We supply own-label toys to a large retail chain, which reopens the price every spring. For next Christmas it wants a radio-controlled toy quadcopter in the shape of a fighter jet, to sell at about 25 dollars.

1. Volume is 100,000 a year. The craft may cost 8.50 dollars ex works, without transmitter and charging lead.
2. It must read as a fighter at a glance: slim nose with glazing, swept wings, wingtip pods and twin fins.
3. Ready to fly, it must fit our carton insert of 340 by 250 by 60 mm.
4. It may weigh 55 g at take-off, cell included.
5. It runs on one 3.7 V lithium cell, draws at most 13 W in hover and hovers for 5 minutes.
6. At half charge it must still lift 1.3 times its own weight.
7. It obeys our 2.4 GHz transmitter out to 50 m. A stop command, or a blocked propeller, must cut the drive.
8. The cell is charged outside the craft, on our USB lead. That lead accepts a keyed two-pole BT2.0 plug of 2.0 mm pitch.
9. It must pass EN 71 and EN 62115. The cell may be reached only with a tool.
10. It must fly again after ten falls from 1 m onto a hard floor. Flying into a flat wall must not bring a blade against it.
11. Customers must be able to change a propeller without tools.
12. It is used and stored in dry and damp rooms alike.
13. We are a toy moulder. Our lines fill plastic walls down to 0.7 mm. Final assembly is bench work with screwdrivers, and nobody solders there.

# The design

**What five minutes and 55 grams ask for**

1. **I budget 48 g, not 55 g.** Five minutes at 13 W takes 1.08 Wh. With 85% of the cell usable, that means 1.27 Wh, or 344 mAh at 3.7 V, so I take a 350 mAh cell of 9 g. Hover power grows with mass to the power 1.5. At 55 g it would be 1.23 times higher, and the flight would end after 4.1 minutes.

2. **The worst load is a fall.** A level drop from 1 m has only 5.5 mm before the door's runners touch, and a stop within that means at least 1000 / 5.5 = 182 g, more as the foam stiffens. The whole craft then weighs 86 N or more and the cell pushes with at least 16 N. Full thrust is only about 0.24 N a rotor.

**Four propellers inside a jet**

3. **The rotors stand in a plus.** Front and rear rotors lie on the centre line at x = ±53 mm, the others in the wings at y = ±50.5 mm. An X with the same 73 mm spacing would leave about 15 mm for the fuselage between its ducts and their 5 mm walls. The long nose would hang on that neck, whereas beside the front duct of a plus two strips of over 11 mm remain.

4. **The propellers measure 42 mm.** Ideal hover power goes with one over the diameter, so a 36 mm propeller would need 1.17 times as much and cut the flight to 4.4 minutes. The ducts are 48 to 49 mm across, which leaves 3 mm or more at the tips. Front and rear turn anticlockwise, the wing pair clockwise, so that their torques cancel.

5. **The wing rotors hang 6.3 mm lower.** Their blades then turn 24.3 mm above the floor, inside the thickness of the wing. At the height of the other two they would run above it. The price is that the wing motors' cups clear the floor by only 3.65 mm.

**A body that weighs almost nothing**

6. **The airframe is solid bead foam.** It is EPP at 28 g a litre, and about a quarter of a litre weighs 7 g. At 30 g a litre it would weigh 0.5 g more, and the 48 g would have no room for the rims of the ducts. A plastic shell is the alternative. It needs at least 400 cm² of skin, and at the 0.7 mm our lines can fill this weighs 400 × 0.07 × 0.9 = 25 g. The craft would pass 60 g.

7. **A nylon cross carries the machinery.** Motors glued straight into foam would lose their alignment as it dents. One PA6 frame therefore holds motors and board. It enters the airframe from below, and a PP top cover clamps the foam onto it with four screws. Over the flat of the frame's roof, the clamped web is 3.5 to 7.8 mm thick; over its ribs about 2.7 mm remain.

8. **The arms are open channels.** Each is about 4.2 mm wide and 5 mm deep with 1.15 mm walls. The leads are laid in, and tongues of the battery tray close them. Two ribs across the roof join the wing arms.

**Drive on a toy's budget**

9. **Brushed coreless motors drive the propellers directly.** Each needs one transistor and one diode, whereas a brushless motor needs a three-phase driver. The cost aim settles this.

| At 3.7 V on the motor | Needed | Available |
|---|---|---|
| Speed to lift 1.3 times the weight | 25,500 rpm in hover × √1.3 = 29,100 rpm | (3.7 − 2 A × 0.8 Ω) × 17,000 = 35,700 rpm; on the 3.1 V left at half charge, about 31,500 rpm |
| Torque at full throttle | 1.05 mN·m | 0.56 mN·m/A × 2 A = 1.12 mN·m |
| Motor plug | 2 A | 3 A |
| Cell | 8 A | 0.35 Ah × 25 = 8.75 A |

   There is no reducer. Two bushes in the motor carry the shaft. I estimate 74 gf in all at half charge.

10. **The motor is held at both ends.** It is pressed up into a 6.94 mm seat against a lip. The seat's tolerance runs only to the tight side, because nylon swells in damp air. A PP cup then snaps on from below and backs the motor with a closed floor. One cup serves all four places.

11. **Propellers are pressed on.** Only the top 1.7 mm of the bore grips the 0.8 mm shaft. I estimate 25 N to pull one off, about a hundred times full thrust.

**Cell, switch and leads**

12. **The cell lies aft in a closed bay.** Its centre is at x = 9.2 mm, which moves the balance back by 9 × 9.2 / 48 = 1.7 mm against the long nose. A bulkhead takes it in a crash.

13. **The door needs a screwdriver.** Two tabs hook in at the front, and one M2 screw enters a steel nut at the rear. This joint opens at every charge, and a tapping screw would wear its plastic hole.

14. **Nothing is soldered on the final line.** The board arrives with motor sockets, switch and battery pigtail fitted. The pigtail's socket passes through a window in the tray. No lead crosses a moving joint.

15. **A jam is sensed at each motor.** A stalled winding draws 3.7 / 0.8 = 4.6 A, above the plug's 3 A. Each motor return has a 20 mΩ shunt, and the controller is to drop all gates after 20 ms above 2.5 A.

16. **The aerial is a quarter-wave wire, about 30 mm long.** It rises through the roof into a slot in the foam, away from cell and copper.

**Making**

- Airframe: moulded foam, parted along its widest line, with 1° draft in the ducts, then painted.
- Fins, feet and nose cap: moulded foam, each made apart. Feet and cap keep their own colour and need no masking.
- Windscreen and canopy: PS sheet, vacuum formed into 0.27 mm shells.
- Frame (PA6), cover, cups, tray and propellers (PP), door (ABS): injection moulded. The volume carries the steel tools.
- Sponge and cell pad: die cut from foam strip.
- Flight board: FR4, 0.8 mm thick, with its parts soldered on before it reaches final assembly.
- Bought: motors, cell, connectors, switch, ten like tapping screws of 1.4 × 5 mm, and the door's screw and nut.

**Assembly and service**

1. Lay the frame on its back and press in the motors, like hands opposite each other.
2. Set the board on its two unevenly placed pins and drive two screws.
3. Press in the plugs, lay the leads in the arms and snap on the cups.
4. Fit sponge and nut to the tray, pass the pigtail through it, and close the frame with four screws.
5. Put this chassis into the airframe from below. Add the cover and four screws.
6. Glue on fins, feet, nose cap and panes, all with cold adhesives.
7. Press on the propellers by their pips: one for the centre-line pair, two for the wing pair. Back the cup meanwhile.
8. Lay in connector and cell, hook in the door and screw it shut.

For repair, undo the four cover screws; the chassis then comes out downward, propellers included.

**Check against the brief**

1. Cost: not costed. Parts, tools and labour must be summed against the 8.50 dollars before tools are ordered. Brushed motors, solid foam, one cup for four places and ten like screws serve it.
2. Fighter look: met, with all the named features.
3. Carton: met, at 302 × 224 × 52 mm against 340 × 250 × 60 mm.
4. Mass: met by budget, at 48 g.
5. Hover: 1.3 Wh × 0.85 / 13 W gives 5.1 minutes. To be tested, as there is almost no margin. The draw must be measured too, since I estimate it right at the 13 W allowed. If either fails, the craft must get lighter.
6. Lift: 74 / 48 = 1.5 by estimate, and 1.3 even at 55 g. To be tested.
7. Radio reach, stop and jam cut-out: to be tested. The circuit is there, but the cut-out depends on firmware still to be written.
8. Charging: met by the BT2.0 plug on the cell.
9. Access to the cell by tool only: met. EN 71 and EN 62115: missed as yet on the door's screw, and otherwise to be tested. The screw comes free when it is undone, and the test house may ask for a captive one. A child could swallow it, so before release the door must be made to keep hold of it. The room for a retainer has to be worked out: the screw must sink 3 mm before the door can slide off its tabs, and its thread then ends level with the door's inner face. That calls for a longer screw and a recess below the nut, and the model has neither these nor the retainer.
10. Falls: to be tested. The wing cups touch once the feet have given 3.65 mm. In a level landing their arms spring another 1.85 mm before the door's runners touch. That absorbs only millijoules of the 0.47 J of a 1 m fall; foam and door must take the rest. How far the 1 mm door then bends toward the cell has to be worked out before release. Flat wall: met, since the body reaches beyond every blade, by 117 mm at the nose, 40 mm at the wingtips and 37 mm at the tail.
11. Propeller change: to be tested by hand.
12. Damp rooms: to be tested on the motor seats. The loosest grips by 0.06 mm, which a swelling of 0.06 / 6.94 = 0.9% uses up. Wet PA6 can swell more, so the frame may need a nylon that takes up less water.
13. Moulding and bench work: met. Injection-moulded walls keep 0.7 mm; only edges and crests, such as those of the cups' mouths and the door's lips, taper below it.

One weak spot bears on target 9. The rear blades turn 30.6 mm above the floor, while the deck behind them lies near 25 mm. Without a rim a finger sliding along the deck would reach them. The front blades turn at the same height, and the deck beside their duct reaches only about 30 mm. Both ducts therefore have a foam rim that rises to 34 mm, 1.8 mm above the highest edge of the blades. At the rear edge of the top cover less than 1 mm of foam is left, so there the cover itself rises to 34 mm. Behind the front duct the cover's front edge stands above 33 mm and needs no rim. The ducts stay open from above, so the safety test must look there first, and a finger test must settle the height of the rims. A finger fits the 48 mm openings, so the blow of a blade has to be worked out; if it can injure, each duct needs a grille, which the model lacks. Rims and raised edge weigh about 0.2 g. The light foam saves that, since 48 g already take the full 13 W in hover.

design.py (build123d, millimetres) builds the pieces and their assembly, and ends with product, the parts list, where each made piece names the folder of its shop programs. Its other words: bodies: what moves as one, the first standing still; joins: how the copies of a body hold; joints: a tree, each at 0 in the pose drawn; holds_by: the pair that keeps a setting, or hand, or load; stops: copies that meet at the end of a range; cables: drawn only; order: each copy with the way it comes from, and how far; show: about six seconds of the product at work; yearly: how many are made in a year; spec: the ratings, loads, sizes and flows of such a product; drives: what moves each axis; balances: it walks, flies, swims or balances; tolerances: datums, sizes and fits that matter, by piece. Part 1 of 2:

FILE: design.py
"""Jet-shaped toy quadcopter: a foam airframe clamped between a moulded cross frame and a top cover. The nose points to -x."""
import math
from functools import cache

from build123d import *


# Rotors in plus layout; the wing rotors hang lower than the two on the centre line
ROTOR_X, ROTOR_Y, WING_DROP = 53, 50.5, 6.3
ROTORS = {"front": (180, ROTOR_X, 0), "left": (270, ROTOR_Y, WING_DROP), "rear": (0, ROTOR_X, 0), "right": (90, ROTOR_Y, WING_DROP)}  # bearing, reach, drop
HANDS = {"A": ("front", "rear"), "B": ("left", "right")}
DUCTS = {"front": (24.5, 11.3), "left": (24, 13.7), "rear": (24, 11), "right": (24, 13.7)}  # radius, lower rim
RIM_Z, RIM_BACK, RIM_GAP = 34, 0.5, (34, 14)  # finger guards round the front and rear ducts: top, step behind the duct's wall, half length and width of the gap for the top cover

# Airframe, fins, feet and nose cap are solid EPP bead foam of 28 g a litre
EPP_GRAMS_A_LITRE = 28
PART_Z, FOAM_WALL, FOAM_DRAFT, DUCT_DRAFT, DUCT_LIP, GLUE = 21, 5, 1.5, 1, 0.9, 0.05
NOSE_JOINT, PEG_D, PEG_TIP_D, PEG_L, PEG_Z = -170, 7.5, 5.5, 6, 24.5
# x, half width, widest line, top, belly, narrowing toward the top
TIP_ROWS = [(-189, 2.4, 23.4, 25.8, 21.2, 0), (-185, 4, 23.7, 27.7, 20.1, 0), (-178, 5.8, 24.1, 30, 19, 0)]
NOSE_ROWS = [(NOSE_JOINT, 7.4, PEG_Z, 32.2, 18.2, 0.04), (-155, 10.4, 23.8, 38.4, 16.5, 0.1), (-146, 11.7, 23, 43.2, 16.1, 0.17), (-130, 12.6, 21.8, 50.9, 16.2, 0.24)]
TIP_X = -191
# x, half width, height of the edge, (y, z) of deck, foot, flank, shoulder and crown, belly, its tuck
HULL_ROWS = [
    (-120, 13.4, 22.4, (12.7, 24.6), (12, 28), (9.3, 37.5), (6.3, 47.4), (2.5, 52), 16.4, 5),
    (-110, 16.7, 22.7, (14.5, 24.7), (12.3, 27.5), (9.3, 37.5), (6.3, 47.4), (2.5, 52.2), 15.6, 5),
    (-100, 20.4, 23.3, (16.8, 25.6), (12.8, 28), (9.3, 37.5), (6.2, 46.8), (2.5, 51.3), 15, 5),
    (-88, 24.6, 24, (19.5, 27), (13.2, 28.8), (9, 37), (5.9, 45.2), (2.4, 49.6), 14.6, 4),
    (-75, 29, 24.8, (23, 28.4), (13.2, 30), (8.8, 36.5), (5.6, 43.5), (2.3, 47.3), 14.2, 2.5),
    (-52, 36.2, 25.8, (28, 29.8), (13, 31.5), (8.5, 35), (5.5, 40.5), (2.2, 43), 13.8, 1),
    (-29, 36.2, 28.2, (27, 31.6), (11, 32.3), (7.3, 33.2), (5.1, 37.4), (2.2, 39.2), 16.5, 1),
    (-16, 36.2, 28.9, (27, 32), (11, 31.7), (7.1, 32.1), (4.8, 34.6), (2.2, 35.6), 17, 1),
    (2, 38.5, 27.8, (28, 31.4), (16, 30.6), (10, 30.3), (6, 30.3), (2.2, 30.4), 17, 1),
    (24, 42, 25.6, (32.5, 30.6), (22, 29.2), (14, 28.6), (8, 28.5), (3, 28.5), 17.2, 2),
    (50, 41.5, 22.9, (33.5, 29.3), (25, 27.8), (16, 27.2), (9, 27), (3, 27), 17.4, 2),
    (80, 40, 22.7, (33, 26.6), (24, 25.8), (16, 25.3), (9, 25.2), (3, 25.2), 17.5, 2),
    (96, 37, 22.8, (32, 24.9), (24, 24.6), (16, 24.4), (9, 24.2), (3, 24.2), 17.7, 2)]
HULL_STEPS = 34
WING_ROWS = [(30, 24, 29, 14.2), (86, 25.4, 28.3, 16.6), (87.2, 24.9, 27.3, 16.7), (104, 24.8, 26.8, 17.4)]  # y, top of the leading edge, crest, underside
LEAD_X, LEAD_SWEEP, TRAIL_X, TRAIL_SWEEP, TRAIL_TOP, TRAIL_UNDER = -83.2, 39.6, 41.9, 7.4, 24.2, 17.9
BLOCK_Y, BLOCK_L, BLOCK_W, BLOCK_Z, BLOCK_EDGE = 71.5, 30, 6, 11, 2.4  # under each leading edge
TAIL_TOP, TAIL_UNDER, TAIL_EDGE = 23.6, 18.2, 1.9
TAIL_ROOT, TAIL_PLAN = [(93.5, 21), (38, 21), (38, 57), (45.5, 57)], [(52, 48), (67.5, 48), (81.5, 79), (111.5, 65.5), (108, 39.5), (94, 34)]
TAIL_BORDER = [[(46.5, 47.5), (50.5, 45), (69.5, 45), (83.3, 72.5)], [(85.5, 74.5), (107.8, 64), (104.8, 42)]]
TAIL_GROOVES = [((80, 54.5), (100, 44.5)), ((86, 60), (100.5, 52.5)), ((91.5, 64.5), (100.5, 60))]
GROOVE_W, GROOVE_DEEP = 1, 0.5
POD_Y, POD_Z, POD_R, POD_NOSE, POD_TAIL, POD_OGIVE = 105.7, 22.3, 6.3, -8.6, 62, 13
ENGINE_Y, ENGINE_Z, ENGINE_ROWS = 15.8, 20.3, [(55, 9.2), (76, 9.2), (83, 7.6), (96.5, 6.2)]  # x, radius
PETAL_X, PETAL_PITCH, PETAL_W = (87.5, 95.5), 3.4, 0.6  # three fine grooves on each nozzle
STERN_X, STERN_HALF, ARCH_R, ARCH_TOP = 86.5, 17, 12, 13.2
RING_R, RING_W, RING_DEEP, RING_FROM, RING_TO = 31, 1.6, 0.7, 48, 139  # groove round the rim of the front duct
DIMPLES, DIMPLE_D, DIMPLE_DEEP = [(-28.4, 20.2), (-79.6, 17.4)], 4.4, 1.2
SPINE_ROWS = [(-15, 6.4, 37.6), (19, 4.8, 31.4)]  # x, half width, top
SILL_Z, PANES, PANE_SUNK, PANE_T, PANE_PLAY = 42.5, {"Windscreen": (-150, -130), "Canopy": (-124, -89.5)}, 0.2, 0.27, 0.3
SKIRT_RAMP = (-18, -7)

FIN_Y, FIN_T, FIN_X, FIN_SEAT, FIN_TOE, FIN_KNEE, FIN_TOP = 30.6, 5.2, (24, 80.5), (26.9, 23.9), 30, (59.5, 43.6), 44.3
WHEEL_R, WHEEL_W, STRUT_T, STRUT_TOP, STRUT_X, STRUT_HEEL, TENON_L, TENON_LEAD = 7, 10, 6, 16, (-14.5, 11.7), 4.3, 20, 0.8
FEET, TENON_H, STRUT_TOE = [(-110.5, 0), (75, -37), (75, 37)], (10, 4.2, 4.2), (-5, 2.8)

# Top cover, on a seat that falls toward the tail
COVER_X, COVER_HALF, COVER_Z, COVER_SLOPE, COVER_H, COVER_T = (-25.5, 27.8), 15.6, 31.6, 4.6, 2.2, 0.75
COVER_RIB_X, COVER_RIB_Y, COVER_RIB = (-14, 18), 9.5, (1.2, 0.3)
COVER_RIM, COVER_BITE = 0.8, 0.3  # the rim bites into the foam before the cover seats on the posts
COVER_GUARD = (26.6, 27.6, 11)  # from x to x, half width: the raised rear edge, which fills the gap in the rim of the rear duct
COVER_SLOT = [(-30, 5.4), (-18, 5.4), (-15.3, 6.8), (19.4, 5.1)]
POSTS, POST_D, HEAD_SINK, HEAD_ROOM = [(x, y) for x in (-21, 23.8) for y in (-11.6, 11.6)], 3.2, 1, 3.2

# Cross frame and battery tray
WALL, DRAFT, SEAM_Z, ROOF_Z = 0.75, 1, 17.3, 24
CASE_X, CASE_Y, CASE_R, CASE_PLAY = 25.5, 16.5, 3, 0.25
SPAR_X, SPAR_T, SPAR_H, SPAR_Y = 3.5, 1, 2.5, (17.5, 24)  # two ribs carry the wing arms' bending across the roof
ROOT_W, ROOT_BUTT, KNUCKLE_D, ROOT_END = 8, 1.7, 2.4, {"front": 32.5, "left": 27.5, "rear": 32.5, "right": 27.5}
# In a hard landing the foam feet give 3.6 mm and the wing cups touch. Their arms then spring at 1.1 N/mm, by 1.9 mm if level and 5.4 mm at most if banked
# (30 MPa in the nylon, which bears twice that), until the runners of the door and the wing take the load.
ARM_W, ARM_WALL, ARM_TOP, BEND_FROM, BEND_TO, CRANK_MORE = 4.2, 1.15, 22.3, 28.5, 37.5, 0.9
CROWN_Z, SOCKET_D, SEAT_L, NUB_Z, NUB_W, NUB_H, NUB_OUT = 27.5, 8.6, 2.6, 20.8, 2, 1.6, 0.7
CUP_TOP, CUP_BORE, CUP_WALL, CHASE_R, CHASE_W = 25.2, 9.15, 0.75, 5.9, 2.4
CUP_SEAT, CUP_GRIP, LATCH_PLAY = 1.5, 0.09, 0.25
CUP_VENT, SLIT_W = (6, 4.8), 2.8  # the wash enters at the notch in the crown, runs down the slit along the can and leaves by the vents
ROOF_WINDOWS = [(-10.5, 3.9, 12, 21), (10.5, -3.9, 12, 21), (-7.5, -11.2, 5, 5), (7.5, 11.2, 5, 5)]  # x, y, length, width
BOARD_RESTS, REST_D, PIN_D, PIN_L, PIN_PLAY = [(-17.9, 9), (17.9, -4.5)], 2.4, 1.2, 1.6, 0.2  # their pins locate the board, and let it in one way round only
TRAY_SCREWS, BOSS_D = [(x, y) for x in (-22.8, 22.8) for y in (-13.9, 13.9)], 3
LIP_X, LIP_Y, LIP_H, KEY_AT, KEY_W = (7, 15), (9.3, 11.9), 1.2, (-11, -CASE_Y), 1  # the lips locate the tray in the frame; the key stands where the tray has none
LEG_Z = {"front": 10.5, "left": 12, "right": 12}

# Closed battery bay: the cell lies aft on a pad, its plug and socket in a cradle before it. The door hooks in at the front and is screwed at the rear
BAY_X, BAY_HALF, BAY_WALL, BAY_Z, APRON_Z = (-CASE_X, 29), 10.3, 1, 8.4, 6
DECK_T, DECK_VENT, VENT_PITCH, LEAD_GATE = 0.85, (13.6, 5), 6.5, 3
DOOR_T, DOOR_PLAY, DOOR_LIP_X, DOOR_LIP_H, TAB_Y, TAB_W, TAB_L = 1, 0.2, (0, 24), 0.8, 6.6, 3.4, 2.2
RUNNER_Y, RUNNER_W, RUNNER_Z, RUNNER_RAMP = 8, 1, 5.5, 4
LOCK_X, LOCK_D, LOCK_FLOOR, LOCK_HOLE, NUT_GRIP = 32, 6.6, 0.9, 2.4, 0.04
KEEPER_L, KEEPER_Y, KEEPER_R, KEEPER_GAP = 2, (0.95, 1.8), 0.35, 0.5  # two prongs of the frame reach down the well and back the nut against the push of the screw
NUT_RIB_D, NUT_RIB_PROUD = 0.8, 0.1  # three crush ribs hold even the smallest nut until the tray is on
PAD, PAD_R = (30, 14, 1.5), 2  # the door squeezes it by 30%

# Bought parts
SCREW_D, SCREW_L, SCREW_HEAD, PILOT_D, CLEAR_D = 1.4, 5, (2.7, 1.16), 1.1, 1.7  # tapping screw 1.4 x 5
MOTOR_D, MOTOR_L, SHAFT_D, SHAFT_OUT, BUSH, MOTOR_GRIP = 7, 16, 0.8, 5, (2.2, 0.8), 0.06  # coreless motor 716
SEAT_BAND = [-0.085, 0]  # the motor's seat is held to the tight side, since the nylon swells in room air
MOTOR_TOP = CROWN_Z - 0.8
CUP_FLOOR = MOTOR_TOP - MOTOR_L
LOCK_SCREW, LOCK_HEAD, NUT_AF, NUT_H = (2, 4), (4, 1.6), 4, 1.6  # ISO 7045 M2 x 4 and ISO 4032 M2
CELL, CELL_PLAY = (37, 20, 7), 0.3
CELL_X = BAY_X[1] - BAY_WALL - CELL_PLAY - CELL[0] / 2  # 702035 with its protection board; it lies aft, to balance the nose
LEAD_D, CELL_LEAD_D = 0.6, 1.2  # 28 and 22 AWG

# Propellers in two hands; the blades keep the least wall out to their rounded edges
HUB_D, HUB_H, HUB_GAP, HUB_GRIP, BLADE_T, BLADE_EDGE, BLADE_Z, CAMBER = 4.2, 4.6, 0.6, 0.05, 0.78, 0.7, 2.5, 0.05
HUB_BAND = [-0.03, 0.03]  # the bore's limits, under and over its size
HUB_LAND = 1.7  # only the top of the bore grips the shaft, so that some 25 N pull a propeller off
PIPS, PIP_D, PIP_H, PIP_PITCH, PIP_BLADE, PIP_ARM = {"A": 1, "B": 2}, 0.9, 0.3, 1.8, 6, 8.5  # a propeller belongs on the arm that has as many pips as its blade
BLADE_ROWS = [(1.2, 2.2, 32), (4, 4.2, 28), (7, 6.2, 22.5), (10, 7.2, 18.5), (13, 7.2, 15.5), (16, 6.4, 13), (18.5, 4.9, 11.5), (20.2, 2.8, 10.5), (21, 0.8, 10)]  # radius, chord, angle

# Flight board, parts facing down
BOARD_X, BOARD_HALF, BOARD_T, BOARD_Z, BOARD_CORNER = 19.5, 14.8, 0.8, 22, 1.5
BOARD_SCREWS, BOARD_HOLE = [(-12.5, -9.5), (12.5, 9.5)], 1.7
# Pico-EZmate series, 1.2 mm pitch: the plug is pressed in square to the board, and its leads lie along it. The housings are plain blocks
MOTOR_SOCKET, MOTOR_PLUG, MOTOR_PITCH, PLUG_FLOOR, PLUG_GRIP, SOCKET_IN = (4.5, 4.2, 1.55), (3.3, 3.2, 1.3), 1.2, 0.35, 0.03, 1
# BT2.0 contacts in housings of estimated size; the socket hangs on a pigtail, so that the pair lifts 15 mm clear of the bay
POWER_AT, POWER_HALF, POWER_NOSE, POWER_PITCH, POWER_RIDGE = (-22.5, 0, 11.7), (3.6, 6, 6), (2.2, 4, 4.6), 2, (0.2, 1)
PIGTAIL_AT, PIGTAIL_PITCH, PIGTAIL_WINDOW, CELL_LEAD_Y = (-15.3, 7.3), 2.4, (4.4, 8.6), -2.6
SWITCH_AT, SWITCH, KNOB, SWITCH_TRAVEL = (9.5, -13), (10, 2.5, 6.4), (1.5, 1.4, 6), 1.6
SWITCH_PIN, SWITCH_PITCH, SWITCH_HOLE = (0.6, 3), 2.54, 0.8
LAMPS, LAMP_WINDOW = [(x, y) for x in (-17, 17) for y in (-12.8, 12.8)], 2.4
BAROMETER_AT, SPONGE_D, SPONGE_T, SPONGE_GRIP = (-6.5, -10.4), 5, 4, 0.5  # the barometer squeezes its open-cell sponge by a quarter
AERIAL_AT, AERIAL_TIP, AERIAL_SLOT = (-11, 12.3), (-34, 29), (3, 26.2)  # width and ceiling of its slot in the foam


def tan(degrees):
    return math.tan(math.radians(degrees))


def steps(first, last, count):
    return [first + (last - first) * k / count for k in range(count + 1)]


def toward(name):
    """Turns +x onto the arm of that name."""
    return Rot(0, 0, ROTORS[name][0])


def rotor_place(name):
    return toward(name) * Pos(ROTORS[name][1], 0, -ROTORS[name][2])


def both_sides(*shapes):
    return [s for shape in shapes for s in (shape, shape.mirror(Plane.XZ))]


def turned(outline, axis=Axis.Z):
    """A body of revolution from its half outline (r, z), or (x, r) about Axis.X."""
    with BuildPart() as part:
        with BuildSketch(Plane.XZ):
            with BuildLine():
                Polyline(*outline, close=True)
            make_face()
        revolve(axis=axis)
    return part.part


def cone(x, y, r, z0, z1, draft=0):
    """Radius r at z0, narrowing toward z1."""
    return Pos(x, y) * turned([(0, z0), (r, z0), (r - abs(z1 - z0) * tan(draft), z1), (0, z1)])


def block(x0, x1, y0, y1, z0, z1, draft=0, r=0):
    """A block of the given plan at z0, narrowing toward z1, with corners of radius r."""
    lean = abs(z1 - z0) * tan(draft)
    with BuildPart() as part:
        for z, less in ((z0, 0), (z1, lean)):
            with BuildSketch(Plane.XY.offset(z)):
                with Locations(((x0 + x1) / 2, (y0 + y1) / 2)):
                    if r:
                        RectangleRounded(x1 - x0 - 2 * less, y1 - y0 - 2 * less, r - less)
                    else:
                        Rectangle(x1 - x0 - 2 * less, y1 - y0 - 2 * less)
        loft(ruled=True)
    return part.part


def corner_pad(x, y, r, z0, z1, draft=0):
    """A screw boss of radius r that runs into the walls of its corner."""
    (x0, x1), (y0, y1) = (sorted((v - math.copysign(r, v), v + math.copysign(r + 4, v))) for v in (x, y))
    return block(x0, x1, y0, y1, z0, z1, draft, r)


def plate(outline, half):
    """An outline (x, z), half wide to each side."""
    with BuildPart() as part:
        with BuildSketch(Plane.XZ):
            with BuildLine():
                Polyline(*outline, close=True)
            make_face()
        extrude(amount=half, both=True)
    return part.part


# Airframe

def faired(place, half, way):
    """A spline across the hull, guided by the half polygon (y, z) and its mirror image."""
    guide = [place(way * y, z) for y, z in half] + [place(-way * y, z) for y, z in half[::-1]]
    through = [guide[0], *((a + 4 * b + c) / 6 for a, b, c in zip(guide, guide[1:], guide[2:])), guide[-1]]
    return Edge.make_spline(through, [guide[1] - guide[0], guide[-1] - guide[-2]], parameters=list(range(len(through))), scale=False)


def nose_guide(x, half, mid, top, belly, pinch):
    over = [(half * math.cos(t) * (1 - pinch * math.sin(t) ** 1.5) * (1 + 0.03 * math.sin(t)), mid + (top - mid) * 1.02 * math.sin(t)) for t in map(math.radians, (0, 1.5, 3, 5, 8, 15, 34, 57, 80))]
    under = [(half * math.cos(t) * (1 + 0.03 * math.sin(t)), mid - (mid - belly) * 1.02 * math.sin(t)) for t in map(math.radians, (0, 17, 38, 59, 80))]
    return x, over + under


def hull_guide(x, half, edge, deck, foot, flank, shoulder, crown, belly, tuck):
    high, deep = edge - PART_Z, PART_Z - belly
    corner = Vector(half - 0.06 * high - 0.1, edge)
    past = corner + (Vector(deck) - corner) * min(0.45, 2.5 / (Vector(deck) - corner).length)
    over = [(half, PART_Z), (half - 0.03 * high, PART_Z + 0.55 * high), (corner.X, edge), (past.X, past.Y), deck, foot, flank, shoulder, crown]
    under = [(half, PART_Z), (half - 0.03 * deep - 0.04 * tuck, PART_Z - 0.55 * deep), (half - tuck - 0.06 * deep, belly + 0.03 * tuck), (max(half - 2 * tuck - 3, 0.35 * half), belly), (0.12 * half, belly)]
    return x, over + under


GUIDES = [nose_guide(*row) for row in TIP_ROWS + NOSE_ROWS] + [hull_guide(*row) for row in HULL_ROWS]


def stations(xs):
    """The guide polygons at the places xs, on curves that never overshoot the rows."""
    at, flat = [g[0] for g in GUIDES], [[v for p in g[1] for v in p] for g in GUIDES]
    rates = [[(v - u) / (q - p) for u, v in zip(a, b)] for a, b, p, q in zip(flat, flat[1:], at, at[1:])]
    slopes = [rates[0], *([2 * p * q / (p + q) if p * q > 0 else 0 for p, q in zip(a, b)] for a, b in zip(rates, rates[1:])), rates[-1]]
    for x in xs:
        k = max([0, *(i for i, a in enumerate(at[:-1]) if a <= x)])
        h = at[k + 1] - at[k]
        t = (x - at[k]) / h
        row = [(1 + 2 * t) * (1 - t) ** 2 * a + t * (1 - t) ** 2 * h * p + t * t * (3 - 2 * t) * b + t * t * (t - 1) * h * q for a, b, p, q in zip(flat[k], flat[k + 1], slopes[k], slopes[k + 1])]
        yield x, list(zip(row[::2], row[1::2]))


def hull_section(x, guide):
    place = lambda y, z: Vector(x, y, z)
    return Face(Wire([faired(place, guide[:9], 1), faired(place, guide[9:], -1)]))


def arch_section(x, half):
    """A section with a flat underside."""
    arch = faired(lambda y, z: Vector(x, y, z), half, 1)
    return Face(Wire([arch, Edge.make_line(arch @ 1, arch @ 0)]))


def inset(guide, depth):
    """Deck, foot, flank, shoulder and crown, moved into the hull."""
    row = [Vector(p) for p in guide[3:9]] + [Vector(-guide[8][0], guide[8][1])]
    return [(b.X - depth * way.Y, b.Y + depth * way.X) for a, b, c in zip(row, row[1:], row[2:]) for way in [((b - a).normalized() + (c - b).normalized()).normalized()]]


@cache
def hull():
    with BuildPart() as part:
        loft([hull_section(*s) for s in stations(steps(NOSE_JOINT, HULL_ROWS[-1][0], HULL_STEPS))])
    return part.part


@cache
def cockpit(depth):
    """The hull round the panes, lowered by depth."""
    with BuildPart() as part:
        loft([arch_section(x, inset(guide, depth)) for x, guide in stations(steps(PANES["Windscreen"][0] - 6, PANES["Canopy"][1] + 4, 10))])
    return part.part


def lead_x(y):
    return LEAD_X + y * tan(LEAD_SWEEP)


def trail_x(y):
    return TRAIL_X + y * tan(TRAIL_SWEEP)


def wing_section(y, nose_top, crest, under):
    """A blunt leading edge with a ledge behind it, and a groove before the trailing edge."""
    lead, trail = lead_x(y), trail_x(y)
    fore, aft = lead + 0.3 * (trail - lead), lead + 0.7 * (trail - lead)
    with BuildSketch(Plane.XZ.offset(-y)) as section:
        with BuildLine():
            Line((lead, PART_Z), (lead + 0.1, nose_top - 1.8))
            Bezier((lead + 0.1, nose_top - 1.8), (lead + 0.3, nose_top - 0.2), (lead + 2.6, nose_top))
            Polyline((lead + 2.6, nose_top), (lead + 4.2, nose_top + 0.1), (lead + 5.2, nose_top + 0.9))
            Bezier((lead + 5.2, nose_top + 0.9), (fore, crest + 0.9), (aft, crest + 1), (trail - 3.2, TRAIL_TOP))
            Polyline((trail - 3.2, TRAIL_TOP), (trail - 2.7, TRAIL_TOP - 0.8), (trail - 2.2, TRAIL_TOP - 0.2))
            Bezier((trail - 2.2, TRAIL_TOP - 0.2), (trail - 0.1, TRAIL_TOP - 0.4), (trail, PART_Z))
            Bezier((trail, PART_Z), (trail - 0.1, TRAIL_UNDER + 0.3), (trail - 2.5, TRAIL_UNDER))
            Bezier((trail - 2.5, TRAIL_UNDER), (aft, TRAIL_UNDER + 1), (fore, TRAIL_UNDER + 1), (lead + 2, under))
            Bezier((lead + 2, under), (lead + 0.25, under), (lead + 0.2, under + 1.5))
            Line((lead + 0.2, under + 1.5), (lead, PART_Z))
        make_face()
    return section.sketch


@cache
def wing():
    with BuildPart() as part:
        loft([wing_section(*row) for row in WING_ROWS], ruled=True)
    return part.part


def wing_block():
    top = PART_Z + 1
    wide = BLOCK_W / 2 + (top - BLOCK_Z) * tan(DUCT_DRAFT)
    with BuildPart() as part:
        add(block(-BLOCK_L / 2, BLOCK_L / 2, -wide, wide, top, BLOCK_Z, DUCT_DRAFT, wide - 0.3))
        fillet(part.edges().group_by(Axis.Z)[0], BLOCK_EDGE)
    return Pos(lead_x(BLOCK_Y), BLOCK_Y) * Rot(0, 0, 90 - LEAD_SWEEP) * Pos(0, -BLOCK_W / 2 - 0.5) * part.part


def fin_room(more):
    """The root of the right fin, larger all round by more."""
    (toe, heel), (high, low) = FIN_X, FIN_SEAT
    seat = [(x, high + (low - high) * (x - toe) / (heel - toe) - more) for x in (toe - 10, heel + 10)]
    return block(toe - more, heel + more, FIN_Y - FIN_T / 2 - more, FIN_Y + FIN_T / 2 + more, PART_Z - 1, FIN_TOP, -DUCT_DRAFT) & plate([*seat, (heel + 10, 60), (toe - 10, 60)], 60)


def foot_boss(x, y, top):
    long, wide = TENON_L / 2 + FOAM_WALL + 0.1, STRUT_T / 2 + FOAM_WALL + 0.1
    return block(x - long, x + long, y - wide, y + wide, STRUT_TOP, top, -FOAM_DRAFT, 2)


def tailplane():
    with BuildPart() as part:
        with BuildSketch(Plane.XY.offset(TAIL_UNDER)) as plan:
            Polygon(*(TAIL_ROOT + TAIL_PLAN)[::-1], align=None)
            fillet(plan.vertices().filter_by(lambda v: (v.X, v.Y) in TAIL_PLAN[:-1]), 3)
        extrude(amount=TAIL_TOP - TAIL_UNDER)
        fillet(part.edges().filter_by(Plane.XY), TAIL_EDGE)
        with BuildSketch(Plane.XY.offset(TAIL_TOP)):
            for a, b in [pair for line in TAIL_BORDER for pair in zip(line, line[1:])] + TAIL_GROOVES:
                with Locations(Location(((a[0] + b[0]) / 2, (a[1] + b[1]) / 2), math.degrees(math.atan2(b[1] - a[1], b[0] - a[0])))):
                    Rectangle(math.dist(a, b) + GROOVE_W / 2, GROOVE_W * (1.5 if (a, b) in TAIL_GROOVES else 1))
        extrude(amount=-GROOVE_DEEP, mode=Mode.SUBTRACT)
    return part.part


def pod():
    with BuildPart() as part:
        with BuildSketch(Plane.XZ):
            with BuildLine():
                Bezier((POD_NOSE, 0), (POD_NOSE, -0.5 * POD_R), (POD_NOSE + 0.45 * POD_OGIVE, -POD_R), (POD_NOSE + POD_OGIVE, -POD_R))
                Line((POD_NOSE + POD_OGIVE, -POD_R), (POD_TAIL - 2.5, -POD_R))
                Bezier((POD_TAIL - 2.5, -POD_R), (POD_TAIL - 0.2, -POD_R), (POD_TAIL, -0.5 * POD_R), (POD_TAIL, 0))
                Line((POD_TAIL, 0), (POD_NOSE, 0))
            make_face()
        revolve(axis=Axis.X)
    return Pos(0, POD_Y, POD_Z) * part.part


def engine():
    outline = [(ENGINE_ROWS[0][0], 0), *((x, -r) for x, r in ENGINE_ROWS), (ENGINE_ROWS[-1][0] + 0.6, 0)]
    nozzle = turned(outline, Axis.X)
    with BuildPart() as part:
        add(nozzle)
        add([block(*PETAL_X, y - PETAL_W / 2, y + PETAL_W / 2, 1, 12) - Pos(0, 0, -GROOVE_DEEP) * nozzle for y in (-PETAL_PITCH, 0, PETAL_PITCH)], mode=Mode.SUBTRACT)
    return Pos(0, ENGINE_Y, ENGINE_Z) * part.part


def spine():
    with BuildPart() as part:
        for x, half, top in SPINE_ROWS:
            low = cover_z(x) - COVER_H - 1
            with BuildSketch(Plane.YZ.offset(x)):
                with BuildLine():
                    Bezier((half, low), (0.9 * half, top + (top - low) / 3), (-0.9 * half, top + (top - low) / 3), (-half, low))
                    Line((-half, low), (half, low))
                make_face()
        loft()
    return part.part


def funnel(name, r, top, bottom):
    """A cone round a rotor that has the radius r at the parting and narrows downward."""
    return toward(name) * cone(ROTORS[name][1], 0, r + (top - PART_Z) * tan(DUCT_DRAFT), top, bottom, DUCT_DRAFT)


def duct(name):
    return funnel(name, DUCTS[name][0], 60, 1)


def surface_z(shape, x, y):
    return max(p.Z for p, _ in shape.find_intersection_points(Axis((x, y, 0), (0, 0, 1))))


def inlet(name, shape):
    """The bevel round the mouth of a duct, which follows the top of the shape."""
    r, middle = DUCTS[name][0], rotor_place(name).position
    ways = [Vector(1, 0, 0).rotate(Axis.Z, angle) for angle in range(0, 360, 15)]
    spots = [Vector(middle.X, middle.Y) + way * r for way in ways]
    tops = [surface_z(shape, *tuple(spot + way * DUCT_LIP)[:2]) for spot, way in zip(spots, ways)]
    rings = [(-1.5, [PART_Z] * len(ways)), (-0.5, [z - DUCT_LIP - 0.6 for z in tops]), (DUCT_LIP + 1, [z + 0.9 for z in tops]), (DUCT_LIP + 1.5, [40] * len(ways))]
    return Solid.make_loft([Wire(Edge.make_spline([spot + way * out + Vector(0, 0, z) for spot, way, z in zip(spots, ways, heights)], periodic=True, parameters=list(range(len(ways) + 1)))) for out, heights in rings], ruled=True)


def collar(name, top, bottom):
    """The wall round a duct."""
    return funnel(name, DUCTS[name][0] + FOAM_WALL, top, bottom)


def rim(name):
    """A finger guard round a duct, higher than the blades; it leaves a gap for the top cover."""
    r, (long, wide) = DUCTS[name][0], RIM_GAP
    ring = toward(name) * cone(ROTOR_X, 0, r + FOAM_WALL, PART_Z + 1, RIM_Z, FOAM_DRAFT)
    return ring - funnel(name, r + RIM_BACK, 60, 1) - block(-long, long, -wide, wide, PART_Z, RIM_Z + 6)


def skirt(name):
    """The part of a collar that hangs below the airframe; it runs out toward the nose."""
    x, rim, (fore, aft) = rotor_place(name).position.X, DUCTS[name][1], SKIRT_RAMP
    ramp = plate([(x + aft + 1, rim - 1), (x + aft, rim), (x + fore, PART_Z - 1.5), (x - 40, PART_Z - 1.5), (x - 40, rim - 1)], 100)
    return collar(name, PART_Z - 1, rim) - ramp


def duct_trim():
    """The groove and the round recesses beside the front duct."""
    with BuildPart() as ring:
        with BuildSketch(Plane.XY.offset(PART_Z + 3)):
            with BuildLine():
                arc = CenterArc((-ROTOR_X, 0), RING_R, RING_FROM, RING_TO - RING_FROM)
            SlotArc(arc, RING_W)
        extrude(amount=20)
    groove = ring.part - Pos(0, 0, -RING_DEEP) * hull()
    tops = [surface_z(hull(), x, y) for x, y in DIMPLES]
    return both_sides(groove) + [cone(x, side * y, DIMPLE_D / 2, z + 4, z - DIMPLE_DEEP) for (x, y), z in zip(DIMPLES, tops) for side in (-1, 1)]


def pane_box(name, more=0):
    return block(PANES[name][0] - more, PANES[name][1] + more, -12, 12, SILL_Z - more, SILL_Z + 15)


@cache
def airframe_skin():
    """The airframe with all that is formed from above."""
    with BuildPart() as part:
        add(hull())
        add(duct_trim(), mode=Mode.SUBTRACT)
        add([pane_box(name, PANE_PLAY) - cockpit(PANE_SUNK + PANE_T + GLUE) for name in PANES], mode=Mode.SUBTRACT)
        add(cover_seat(), mode=Mode.SUBTRACT)
        add(spine())
        add(peg())
        with BuildSketch(Plane.XZ):
            Polygon((STERN_X - 0.3, PART_Z - 10), (STERN_X + 20, PART_Z - 10), (STERN_X + 20, PART_Z + 10), (STERN_X - 0.3, PART_Z + 10), (STERN_X, PART_Z), align=None)
        extrude(amount=STERN_HALF, both=True, mode=Mode.SUBTRACT)
        for limb in (wing(), tailplane(), pod(), engine(), wing_block()):
            add(both_sides(limb))
        add([skirt(name) for name in DUCTS])
        add([foot_boss(x, y, PART_Z - 1) for x, y in FEET[1:]])
        inlets = [inlet(name, part.part) for name in ("left", "right")]
        add([duct(name) for name in DUCTS], mode=Mode.SUBTRACT)
        fillet(part.edges(Select.LAST).filter_by(lambda e: e.is_closed and (e @ 0).X < -CASE_X and (e @ 0).Z > ROOF_Z), DUCT_LIP)
        add(inlets, mode=Mode.SUBTRACT)
        add([rim(name) for name in ("front", "rear")])
        add(Pos(0, 0, ARCH_TOP - ARCH_R) * turned([(ROTOR_X, 0), (ROTOR_X, -ARCH_R), (STERN_X, -ARCH_R), (STERN_X, 0)], Axis.X), mode=Mode.SUBTRACT)
        add(both_sides(fin_room(GLUE)), mode=Mode.SUBTRACT)
    return part.part


def aerial_slot():
    run, (wide, ceiling) = Vector(AERIAL_TIP) - Vector(AERIAL_AT), AERIAL_SLOT
    return Pos(*AERIAL_AT) * Rot(0, 0, math.degrees(math.atan2(run.Y, run.X))) * block(-wide / 2, run.length + wide / 2, -wide / 2, wide / 2, ceiling, 1, -DUCT_DRAFT, 1)


@cache
def airframe_pockets():
    """All that is formed from below: the seats of frame and bay, room for the aerial and the switch's pins, and the mortises of the feet."""
    with BuildPart() as part:
        lean = SEAM_Z * tan(DRAFT) + CASE_PLAY
        add(block(-CASE_X - lean, CASE_X + lean, -CASE_Y - lean, CASE_Y + lean, 0, ROOF_Z, DRAFT, CASE_R + lean))
        add([toward(name) * block(10, ROOT_END[name] + 1, -ROOT_W / 2 - lean, ROOT_W / 2 + lean, 0.5, ROOF_Z, DRAFT) for name in ROTORS])
        add([cone(x, y, POST_D / 2 + 0.4, ROOF_Z - 1, cover_z(x) - COVER_H + 1, DRAFT) for x, y in POSTS + BOARD_SCREWS])
        add(block(20, LOCK_X + LOCK_D, -BAY_HALF - BAY_WALL - CASE_PLAY, BAY_HALF + BAY_WALL + CASE_PLAY, SEAM_Z + CASE_PLAY, 0.8, -DRAFT))
        x, y = SWITCH_AT
        add(block(x - SWITCH[0] / 2, x + SWITCH[0] / 2, y - SWITCH[1] / 2, y + SWITCH[1] / 2, ROOF_Z - 1, ROOF_Z + 0.8, DRAFT))
        add(spars(CASE_PLAY))
        add(aerial_slot())
        for (x, y), high in zip(FEET, TENON_H):
            long, wide = TENON_L / 2 + GLUE, STRUT_T / 2 + GLUE
            add(block(x - long, x + long, y - wide, y + wide, STRUT_TOP + high + GLUE, STRUT_TOP - 1, -DUCT_DRAFT))
            add(block(x + STRUT_X[0] - 0.4, x + STRUT_X[1] + 0.4, y - WHEEL_W / 2 - 0.4, y + WHEEL_W / 2 + 0.4, 10, STRUT_TOP, FOAM_DRAFT))
    return part.part


def make_airframe():
    with BuildPart() as part:
        add(airframe_skin())
        add(airframe_pockets(), mode=Mode.SUBTRACT)
    return part.part


def cover_z(x):
    return COVER_Z - x * tan(COVER_SLOPE)


def cover_slab(low, high):
    """What lies between two levels, measured from the top face of the cover."""
    return plate([(x, cover_z(x) + z) for x, z in ((-40, low), (40, low), (40, high), (-40, high))], 30)


def cover_plan(more):
    with BuildSketch() as plan:
        with Locations((sum(COVER_X) / 2, 0)):
            RectangleRounded(COVER_X[1] - COVER_X[0] + 2 * more, 2 * (COVER_HALF + more), 4 + more)
        slot = [(x - more * (x > 0), y - more) for x, y in COVER_SLOT]
        Polygon(*[(x, -y) for x, y in slot], *slot[::-1], align=None, mode=Mode.SUBTRACT)
    return plan.sketch


def cover_seat():
    with BuildPart() as part:
        extrude(cover_plan(0.3), amount=50)
        add(cover_slab(COVER_BITE - COVER_H, 10), mode=Mode.INTERSECT)
    return part.part


def make_nose_cap():
    with BuildPart() as part:
        loft([Vertex(TIP_X, 0, TIP_ROWS[0][2]), *(hull_section(*s) for s in stations([TIP_ROWS[0][0], *steps(TIP_ROWS[1][0], NOSE_JOINT, 3)]))])
        add(nose_socket(), mode=Mode.SUBTRACT)
    return part.part


def nose_socket():
    """The peg of the airframe, with room for glue."""
    return Pos(-GLUE, 0, 0) * peg(GLUE)


def peg(more=0):
    return Pos(0, 0, PEG_Z) * turned([(NOSE_JOINT - PEG_L, 0), (NOSE_JOINT - PEG_L + 0.3, -PEG_TIP_D / 2 - more), (NOSE_JOINT + 2, -PEG_D / 2 - more), (NOSE_JOINT + 2, 0)], Axis.X)


def pane(name):
    with BuildPart() as part:
        add(cockpit(PANE_SUNK))
        add(pane_box(name), mode=Mode.INTERSECT)
        add(cockpit(PANE_SUNK + PANE_T), mode=Mode.SUBTRACT)
    return part.part


def make_windscreen():
    return pane("Windscreen")


def make_canopy():
    return pane("Canopy")


def make_fin():
    toe, heel = FIN_X
    with BuildPart() as part:
        with BuildSketch(Plane.XZ) as side:
            Polygon((toe, FIN_SEAT[0]), (heel, FIN_SEAT[1]), (heel, FIN_TOP), FIN_KNEE, (toe, FIN_TOE), align=None)
            fillet(side.vertices().filter_by(lambda v: (v.X, v.Y) == FIN_KNEE), 35)
            fillet(side.vertices().group_by(Axis.Y)[-1], 1.5)
        extrude(amount=FIN_T / 2, both=True)
        fillet(part.edges().filter_by(Plane.XZ).filter_by(lambda e: e.center().Z > FIN_TOE), 1)
    return part.part


def foot(high):
    """A mock wheel on a strut, with a tenon of that height on top."""
    fore, aft = STRUT_X
    with BuildPart() as part:
        with BuildSketch(Plane.XZ) as side:
            Polygon((fore, STRUT_TOP), (fore, STRUT_TOP - 1.5), STRUT_TOE, (WHEEL_R / 2, STRUT_HEEL), (aft, STRUT_HEEL), (aft, STRUT_TOP), align=None)
            with Locations((0, STRUT_TOP)):
                Rectangle(TENON_L, high, align=(Align.CENTER, Align.MIN))
            chamfer(side.vertices().group_by(Axis.Y)[-1], TENON_LEAD)
        extrude(amount=STRUT_T / 2, both=True)
        with BuildSketch(Plane.XZ):
            with Locations((0, WHEEL_R)):
                Circle(WHEEL_R)
        extrude(amount=WHEEL_W / 2, both=True, taper=2)
        fillet(part.edges().filter_by(lambda e: abs(abs(e.center().Y) - WHEEL_W / 2) < 0.01), 1)
    return part.part


def make_nose_foot():
    return foot(TENON_H[0])


def make_tail_foot():
    return foot(TENON_H[1])


# Top cover

def post_top(x):
    return cover_z(x) - HEAD_SINK - COVER_T


def make_top_cover():
    with BuildPart() as part:
        extrude(cover_plan(0), amount=50)
        add(cover_slab(-COVER_H, 0), mode=Mode.INTERSECT)
        fillet(part.faces().sort_by(lambda f: f.normal_at().Z)[-1].edges().filter_by(lambda e: abs(e.center().Y) > COVER_SLOT[2][1] + 1 or e.center().X > COVER_X[1] - 1), 0.8)
        first, last, half = COVER_GUARD
        add(block(first, last, -half, half, cover_z(last) - 0.5, RIM_Z, DRAFT))
        add(cover_hollow(), mode=Mode.SUBTRACT)
        (fore, aft), (wide, high) = COVER_RIB_X, COVER_RIB
        add(both_sides(Pos(0, COVER_RIB_Y) * plate([(x, cover_z(x) + z) for x, z in ((fore - 2, -high), (aft + 2, -high), (aft, high), (fore, high))], wide / 2)))
        add([cone(x, y, HEAD_ROOM / 2, cover_z(x) - HEAD_SINK, 40) for x, y in POSTS], mode=Mode.SUBTRACT)
        add([cone(x, y, CLEAR_D / 2, ROOF_Z, 40) for x, y in POSTS], mode=Mode.SUBTRACT)
    return part.part


def cover_hollow():
    with BuildPart() as part:
        extrude(offset(cover_plan(0), -COVER_RIM, kind=Kind.INTERSECTION, mode=Mode.PRIVATE), amount=50)
        add(cover_slab(-5, -COVER_T), mode=Mode.INTERSECT)
        add([corner_pad(x, y, HEAD_ROOM / 2 + COVER_T, 40, post_top(x)) for x, y in POSTS], mode=Mode.SUBTRACT)
    return part.part


# Cross frame

def arm_line(name, z, first, last, sooner=0):
    """The side view of an arm at height z, from first to last. Its underside bends sooner, so that the crank keeps its depth."""
    drop = ROTORS[name][2]
    return [(first, z), *([(BEND_FROM - sooner, z), (BEND_TO - sooner, z - drop)] if drop else []), (last, z - drop)]


def arm(name, less, low, last):
    side = arm_line(name, ARM_TOP - 1.2 * less, CASE_Y, last - (ARM_TOP - low) * tan(DRAFT)) + arm_line(name, low, CASE_Y, last, CRANK_MORE)[::-1]
    return plate(side, ARM_W) & block(0, 60, less - ARM_W / 2 - 0.1, ARM_W / 2 + 0.1 - less, 5, ROOF_Z, DRAFT / 1.5)


def pips(hand, first, pitch, top):
    return [cone(first + k * pitch, 0, PIP_D / 2, top - 0.5, top + PIP_H, 3 * DRAFT) for k in range(PIPS[hand])]


def board_rest(x, y):
    """A pad for the board, with a pointed pin."""
    r, tip = PIN_D / 2, BOARD_Z - PIN_L
    return Pos(x, y) * turned([(0, tip), (r - 0.25, tip), (r, tip + 0.6), (r, BOARD_Z), (REST_D / 2, BOARD_Z), (REST_D / 2 + 0.04, ROOF_Z), (0, ROOF_Z)])


def spars(more=0):
    """The ribs on the roof, in line with the walls of the wing roots; larger all round by more."""
    (knee, toe), top = SPAR_Y, ROOF_Z + SPAR_H + more
    half = [(knee + more, top), (toe + more, ROOF_Z), (toe + more, ROOF_Z - WALL)]
    return [Pos(side * SPAR_X, 0) * Rot(0, 0, 90) * plate(half + [(-y, z) for y, z in half[::-1]], SPAR_T / 2 + more) for side in (-1, 1)]


def case(less, low, high, draft=DRAFT, butt=0):
    """The middle of the frame and the roots of its arms, which end short by butt, with its plan at the height low."""
    with BuildPart() as part:
        add(block(less - CASE_X, CASE_X - less, less - CASE_Y, CASE_Y - less, low, high, draft, CASE_R - less))
        add([toward(name) * block(8, ROOT_END[name] - butt, less - ROOT_W / 2, ROOT_W / 2 - less, low, high, draft, 2 - less) for name in ROTORS])
    return part.part


def nub_strip(top):
    return block(-NUB_W / 2 - 0.1, NUB_W / 2 + 0.1, SOCKET_D / 2 - 0.4, SOCKET_D / 2 + 2, SEAM_Z, top, 2 * DRAFT)


def nub():
    """The barb for the motor cup, on a ramp that runs out at the mouth of the socket."""
    r = SOCKET_D / 2
    return turned([(r - 0.2, SEAM_Z), (r + 0.1, SEAM_Z), (r + 0.13, NUB_Z - NUB_H - 0.2), (r + NUB_OUT, NUB_Z - 0.4), (r + NUB_OUT, NUB_Z), (r - 0.2, NUB_Z)]) & nub_strip(NUB_Z)


@cache
def frame_room():
    """The inside of the frame, open downward."""
    bore = (MOTOR_D - MOTOR_GRIP) / 2
    with BuildPart() as part:
        add(case(WALL, SEAM_Z, ROOF_Z - WALL, butt=ROOT_BUTT))
        add([toward(name) * arm(name, ARM_WALL, SEAM_Z, ROTORS[name][1] - SOCKET_D / 2 - 0.1) for name in ROTORS])
        add([rotor_place(name) * turned([(0, SEAM_Z), (bore + 0.22, SEAM_Z), (bore + 0.14, SEAM_Z + 0.3), (bore + 0.06, MOTOR_TOP - SEAT_L - 0.2), (bore, MOTOR_TOP - SEAT_L), (bore, MOTOR_TOP), (0, MOTOR_TOP)]) for name in ROTORS])
        add([corner_pad(x, y, BOSS_D / 2 + 0.1, ROOF_Z, SEAM_Z, DRAFT) for x, y in TRAY_SCREWS], mode=Mode.SUBTRACT)
        add([cone(x, y, BOSS_D / 2, BOARD_Z, ROOF_Z, -DRAFT) for x, y in BOARD_SCREWS], mode=Mode.SUBTRACT)
        add([board_rest(x, y) for x, y in BOARD_RESTS], mode=Mode.SUBTRACT)
        add([block(x - SPAR_T / 2, x + SPAR_T / 2, -CASE_Y, CASE_Y, BOARD_Z + 0.3, ROOF_Z) for x in (-SPAR_X, SPAR_X)], mode=Mode.SUBTRACT)
        x, y = KEY_AT
        add(block(x - KEY_W / 2, x + KEY_W / 2, y, y + WALL + 0.6, SEAM_Z, ROOF_Z, -DRAFT), mode=Mode.SUBTRACT)
        add([pilot(x, y, SEAM_Z, SEAM_Z + SCREW_L) for x, y in TRAY_SCREWS])
        add([pilot(x, y, BOARD_Z, BOARD_Z + SCREW_L - 0.1) for x, y in BOARD_SCREWS])
    return part.part


def pilot(x, y, mouth, floor):
    """The hole for a tapping screw, with a lead-in."""
    lean = abs(floor - mouth) / 2 * tan(DRAFT / 1.5)
    return Pos(x, y) * turned([(0, mouth), (SCREW_D / 2, mouth), (PILOT_D / 2 + lean, mouth + math.copysign(0.3, floor - mouth)), (PILOT_D / 2 - lean, floor), (0, floor)])


def nut_keeper():
    """A prong under one wall of the rear arm; it ends over the nut, clear of the screw."""
    tip = BAY_Z + LOCK_FLOOR + NUT_H + KEEPER_GAP
    return block(LOCK_X - KEEPER_L / 2, LOCK_X + KEEPER_L / 2, *KEEPER_Y, SEAM_Z, tip, DRAFT / 1.5, KEEPER_R)


def make_frame():
    with BuildPart() as part:
        add(case(0, SEAM_Z, ROOF_Z))
        add(spars())
        for name in ROTORS:
            add(toward(name) * arm(name, 0, SEAM_Z, ROTORS[name][1]))
            r = SOCKET_D / 2
            add(rotor_place(name) * turned([(0, SEAM_Z), (r + 0.1, SEAM_Z), (r, CROWN_Z - 0.4), (r - 0.4, CROWN_Z), (0, CROWN_Z)]))
            add([rotor_place(name) * side for side in both_sides(nub())])
        add([rotor_place(name) * pip for hand, names in HANDS.items() for name in names for pip in pips(hand, -PIP_ARM, -PIP_PITCH, ARM_TOP)])
        add([toward(name) * cone(ROOT_END[name] - 1.7, 0, KNUCKLE_D / 2, ROOF_Z - 0.2, ROOF_Z + 0.5) for name in ("front", "rear")])
        add([cone(x, y, POST_D / 2 + 0.05, ROOF_Z - 0.4, post_top(x), DRAFT) for x, y in POSTS])
        add([cone(x, y, BOSS_D / 2, ROOF_Z - 0.4, BOARD_Z + SCREW_L - 0.1, DRAFT) for x, y in BOARD_SCREWS])
        add(both_sides(nut_keeper()))
        add(frame_room(), mode=Mode.SUBTRACT)
        add([pilot(x, y, post_top(x), post_top(x) - SCREW_L) for x, y in POSTS], mode=Mode.SUBTRACT)
        add([rotor_place(name) * cone(0, 0, HUB_D / 2 + 0.2, MOTOR_TOP - 1, CROWN_Z + 1) for name in ROTORS], mode=Mode.SUBTRACT)
        add([rotor_place(name) * block(MOTOR_D / 2 - 0.35, SOCKET_D, -SLIT_W / 2, SLIT_W / 2, SEAM_Z, CROWN_Z, -DRAFT) for name in ROTORS], mode=Mode.SUBTRACT)
        add([block(x - long / 2, x + long / 2, y - wide / 2, y + wide / 2, ROOF_Z - 1, ROOF_Z + 1, r=2) for x, y, long, wide in ROOF_WINDOWS], mode=Mode.SUBTRACT)
    return part.part


def cup_room():
    """Its seat grips the end cap of the motor; the leads rise in the chase"""
    r, seat, top = CUP_BORE / 2, (MOTOR_D - CUP_GRIP) / 2, CUP_FLOOR + CUP_SEAT
    with BuildPart() as part:
        add(turned([(0, CUP_FLOOR), (seat, CUP_FLOOR), (seat, top), (r - 0.13, top + 1.5), (r, CUP_TOP - 0.5), (r + 0.25, CUP_TOP), (0, CUP_TOP)]))
        add(block(-CHASE_R - 0.1, 0, -CHASE_W / 2 - 0.1, CHASE_W / 2 + 0.1, SEAM_Z, CUP_FLOOR, DRAFT / 1.5))
        add(block(-CHASE_R - 2, 0, -ARM_W / 2 - 0.1, ARM_W / 2 + 0.1, SEAM_Z, CUP_TOP, -DRAFT))
    return part.part


def cup_windows(reach):
    """The window for the barb, and the vent below it, which bares the can from the seat up to the socket."""
    (wide, high), sill = CUP_VENT, CUP_FLOOR + CUP_SEAT + 0.2
    return [block(-NUB_W / 2 - 0.3, NUB_W / 2 + 0.3, MOTOR_D / 2, reach, NUB_Z - NUB_H - 0.5, NUB_Z + LATCH_PLAY),
            block(-wide / 2, wide / 2, CHASE_W / 2 + 0.4, reach, sill, sill + high)]


def make_motor_cup():
    """It snaps over the socket from below, backs the motor with its closed floor and hides the leads; the arm lies toward -x."""
    r, tail, low, top = CUP_BORE / 2 + CUP_WALL, MOTOR_D / 2 + CUP_WALL, CUP_FLOOR - CUP_WALL, CUP_FLOOR + CUP_SEAT
    with BuildPart() as part:
        add(turned([(0, low), (tail - 0.5, low), (tail, low + 0.5), (tail + 0.03, top - 0.3), (r - 0.13, top + 1.2), (r, CUP_TOP), (0, CUP_TOP)]))
        add(block(-CHASE_R - 0.1 - CUP_WALL, 0, -CHASE_W / 2 - 0.1 - CUP_WALL, CHASE_W / 2 + 0.1 + CUP_WALL, SEAM_Z, low, DRAFT / 1.5, 0.6))
        add(block(-NUB_W, NUB_W, -r - 0.3, r + 0.3, CUP_TOP, NUB_Z - NUB_H - 1.5, DRAFT))
        add(cup_room(), mode=Mode.SUBTRACT)
        add(both_sides(*cup_windows(r + 1)), mode=Mode.SUBTRACT)
    return part.part


# Battery bay

DECK_Z, DOOR_Z, DOOR_FRONT = SEAM_Z - DECK_T, BAY_Z - DOOR_T, BAY_X[0] + BAY_WALL + DOOR_PLAY


def tab_slots():
    return both_sides(block(BAY_X[0] - 0.3, BAY_X[0] + BAY_WALL + 0.3, TAB_Y - TAB_W / 2 - DOOR_PLAY, TAB_Y + TAB_W / 2 + DOOR_PLAY, DOOR_Z - 0.1, SEAM_Z + 2, -DRAFT))


def nut_pocket():
    """A tight seat for the nut at the foot of a drafted well, and the hole for the screw."""
    floor = BAY_Z + LOCK_FLOOR
    with BuildPart() as part:
        for z, flats in ((floor, NUT_AF - NUT_GRIP), (floor + NUT_H, NUT_AF - NUT_GRIP), (floor + NUT_H + 0.6, NUT_AF + 0.15), (SEAM_Z, NUT_AF + 0.35)):
            with BuildSketch(Plane.XY.offset(z)):
                with Locations((LOCK_X, 0)):
                    RegularPolygon(flats / 2, 6, major_radius=False, rotation=30)
        loft(ruled=True)
        r = NUT_RIB_D / 2
        with Locations((LOCK_X, 0, floor)), PolarLocations((NUT_AF - NUT_GRIP) / 2 - NUT_RIB_PROUD + r, 3):
            add(turned([(0, 0), (r, 0), (r, NUT_H - 0.4), (r / 2, NUT_H + 0.2), (0, NUT_H + 0.2)]), mode=Mode.SUBTRACT)
        add(cone(LOCK_X, 0, LOCK_HOLE / 2, BAY_Z, floor))
    return part.part

def tongue(name, above=0):
    """It closes the channel of an arm, from the root to the cup, over the motor's leads."""
    first, last = ROOT_END[name] - 2, ROTORS[name][1] - CHASE_R - CUP_WALL - 0.4
    return toward(name) * plate(arm_line(name, SEAM_Z + above, first, last, CRANK_MORE) + arm_line(name, DECK_Z, first, last, CRANK_MORE + 0.3)[::-1], ARM_W / 2 - 0.1)


def cradle():
    """Two ribs that keep plug and socket against the front wall."""
    (x, _, z), (thick, long, high) = POWER_AT, POWER_HALF
    end, top = long + DOOR_PLAY, z + high / 2 + DOOR_PLAY
    saddle = [(end + 1, DECK_Z), (end + 0.9, top - 1.2), (end + 0.1, top - 1.2), (end, top)]
    back = x + thick / 2 + DOOR_PLAY
    return [Pos(x, 0) * Rot(0, 0, 90) * plate(saddle + [(-y, z) for y, z in saddle[::-1]], WALL / 2), block(back, back + BAY_WALL - 0.1, -long + 2, long - 2, DECK_Z, z, DRAFT / 1.5)]


def make_battery_tray():
    (fore, aft), side = BAY_X, BAY_HALF + BAY_WALL
    with BuildPart() as part:
        add(case(0, SEAM_Z, DECK_Z, 0))
        add([tongue(name) for name in ROTORS])
        add(block(fore, aft, -side, side, DECK_Z, SEAM_Z, r=0.7))
        add(block(fore, aft, -side, side, DECK_Z, APRON_Z, DRAFT / 1.5, 0.7))
        add(block(fore + BAY_WALL, aft - BAY_WALL, -BAY_HALF, BAY_HALF, DECK_Z, APRON_Z - 1, -DRAFT / 1.5, 0.1), mode=Mode.SUBTRACT)
        add(block(DOOR_FRONT - 0.1, aft + 1, -CASE_Y, CASE_Y, BAY_Z, APRON_Z - 1, -DRAFT), mode=Mode.SUBTRACT)
        # A bulkhead takes the whole end of the cell in a crash, and has a gate for its leads.
        stop = CELL_X - CELL[0] / 2 - CELL_PLAY
        add([block(stop - BAY_WALL, stop, *sorted((CELL_LEAD_Y + way * LEAD_GATE / 2, way * (BAY_HALF + 0.5))), DECK_Z, BAY_Z, DRAFT / 1.5) for way in (-1, 1)])
        add(cradle())
        add([cone(LOCK_X, 0, LOCK_D / 2, DECK_Z, z, DRAFT / 1.5) for z in (BAY_Z, SEAM_Z)])
        add(nut_pocket(), mode=Mode.SUBTRACT)
        for name, low in LEG_Z.items():
            face = min(ROOT_END[name] - 0.6, ROTORS[name][1] - DUCTS[name][0] + 1.2)
            add(toward(name) * block(face - BAY_WALL, face, -ROOT_W / 2 + 0.6, ROOT_W / 2 - 0.6, DECK_Z, low, DRAFT / 1.5))
        lip_x, lip_y = CASE_X - WALL - 0.15, CASE_Y - WALL - 0.15
        lips = both_sides(block(*LIP_X, lip_y - WALL, lip_y, SEAM_Z, SEAM_Z + LIP_H), block(lip_x - WALL, lip_x, *LIP_Y, SEAM_Z, SEAM_Z + LIP_H))
        add(lips + [Rot(0, 0, 180) * lip for lip in lips[1:]])
        seat = (SPONGE_D - SPONGE_GRIP) / 2
        add(Pos(*BAROMETER_AT, SEAM_Z) * turned([(seat, 0), (seat + WALL + 0.2, 0), (seat + WALL + 0.2, LIP_H), (seat + 0.3, LIP_H), (seat, LIP_H - 0.3)]))
        add(tab_slots(), mode=Mode.SUBTRACT)
        with BuildSketch(Plane.XY.offset(DECK_Z)):
            with Locations(*TRAY_SCREWS):
                Circle(CLEAR_D / 2)
            with Locations(*LAMPS):
                Circle(LAMP_WINDOW / 2)
            with Locations(SWITCH_AT):
                Rectangle(SWITCH[0] + 0.5, SWITCH[1] + 0.5)
            with Locations((PIGTAIL_AT[0], BAY_HALF - 0.5)):
                RectangleRounded(*PIGTAIL_WINDOW, 0.8, align=(Align.CENTER, Align.MAX))
            with Locations((CELL_X, 0)), GridLocations(VENT_PITCH, 1, 4, 1):
                SlotOverall(*DECK_VENT, rotation=90)
        extrude(amount=DECK_T, mode=Mode.SUBTRACT)
    return part.part


def make_battery_door():
    """A closed plate on two runners. Its pointed tabs find the slots of the front wall, and its bevelled lips centre it on the rim."""
    side, tip, aft = BAY_HALF + BAY_WALL - 0.1, DOOR_FRONT - TAB_L, BAY_X[1]
    with BuildPart() as part:
        with BuildSketch(Plane.XY.offset(DOOR_Z)):
            with Locations((DOOR_FRONT, 0)):
                RectangleRounded(aft - DOOR_FRONT, 2 * side, 0.7, align=(Align.MIN, Align.CENTER))
            with Locations((LOCK_X - 2, 0)):
                SlotCenterToCenter(4, LOCK_D)
            with Locations((0, -TAB_Y), (0, TAB_Y)):
                Polygon((DOOR_FRONT, -TAB_W / 2), (DOOR_FRONT, TAB_W / 2), (tip + 1, TAB_W / 2), (tip, TAB_W / 2 - 1), (tip, 1 - TAB_W / 2), (tip + 1, -TAB_W / 2), align=None)
            with Locations((LOCK_X, 0)):
                Circle(LOCK_HOLE / 2, mode=Mode.SUBTRACT)
        extrude(amount=DOOR_T)
        chamfer(part.edges().group_by(Axis.X)[0].group_by(Axis.Z)[0], 0.4)
        runner = plate([(DOOR_FRONT + 0.5, DOOR_Z), (DOOR_FRONT + RUNNER_RAMP, RUNNER_Z), (aft - RUNNER_RAMP, RUNNER_Z), (aft - 0.5, DOOR_Z)], RUNNER_W / 2)
        add(both_sides(Pos(0, RUNNER_Y) * runner))
        (first, last), foot_y = DOOR_LIP_X, BAY_HALF - 0.1
        lip = plate([(foot_y, BAY_Z), (foot_y - DOOR_LIP_H, BAY_Z + DOOR_LIP_H), (foot_y - DOOR_LIP_H - 0.5, BAY_Z + DOOR_LIP_H), (foot_y - DOOR_LIP_H - 0.5, BAY_Z)], (last - first) / 2)
        add(both_sides(Pos((first + last) / 2, 0) * Rot(0, 0, 90) * lip))
    return part.part


def make_cell_pad():
    with BuildPart() as part:
        with BuildSketch():
            RectangleRounded(*PAD[:2], PAD_R)
        extrude(amount=PAD[2])
    return part.part


def make_sponge():
    with BuildPart() as part:
        with BuildSketch():
            Circle(SPONGE_D / 2)
        extrude(amount=SPONGE_T)
    return part.part


# Propellers

def camber_line(chord, angle, hand):
    """Trailing edge, crest and leading edge (y, z) of a blade that points to +x; hand 1 turns anticlockwise from above."""
    run, rise = chord / 2 * math.cos(math.radians(angle)), chord / 2 * math.sin(math.radians(angle))
    return [(-hand * run, BLADE_Z - rise), (0, BLADE_Z + 2 * CAMBER * chord), (hand * run, BLADE_Z + rise)]


def blade(hand):
    with BuildPart() as part:
        for r, chord, angle in BLADE_ROWS:
            halves = [t / 2 / math.cos(math.radians(angle)) for t in (BLADE_EDGE, 2 * BLADE_T - BLADE_EDGE, BLADE_EDGE)]
            back, face = ([(y, z + side * half) for (y, z), half in zip(camber_line(chord, angle, hand), halves)] for side in (1, -1))
            tail, _, nose = camber_line(chord + 3 * BLADE_EDGE, angle, hand)
            with BuildSketch(Plane.YZ.offset(r)):
                with BuildLine():
                    Bezier(*back)
                    Bezier(back[-1], nose, face[-1])
                    Bezier(*face[::-1])
                    Bezier(face[0], tail, back[0])
                make_face()
        loft()
    return part.part


def propeller_bore():
    r, deep = (SHAFT_D - HUB_GRIP) / 2, SHAFT_OUT - BUSH[1] - HUB_GAP
    guide = SHAFT_D / 2 + 0.01
    return turned([(0, 0), (r + 0.25, 0), (guide, 0.35), (guide, deep - HUB_LAND - 0.2), (r, deep - HUB_LAND), (r, deep), (0, deep)])
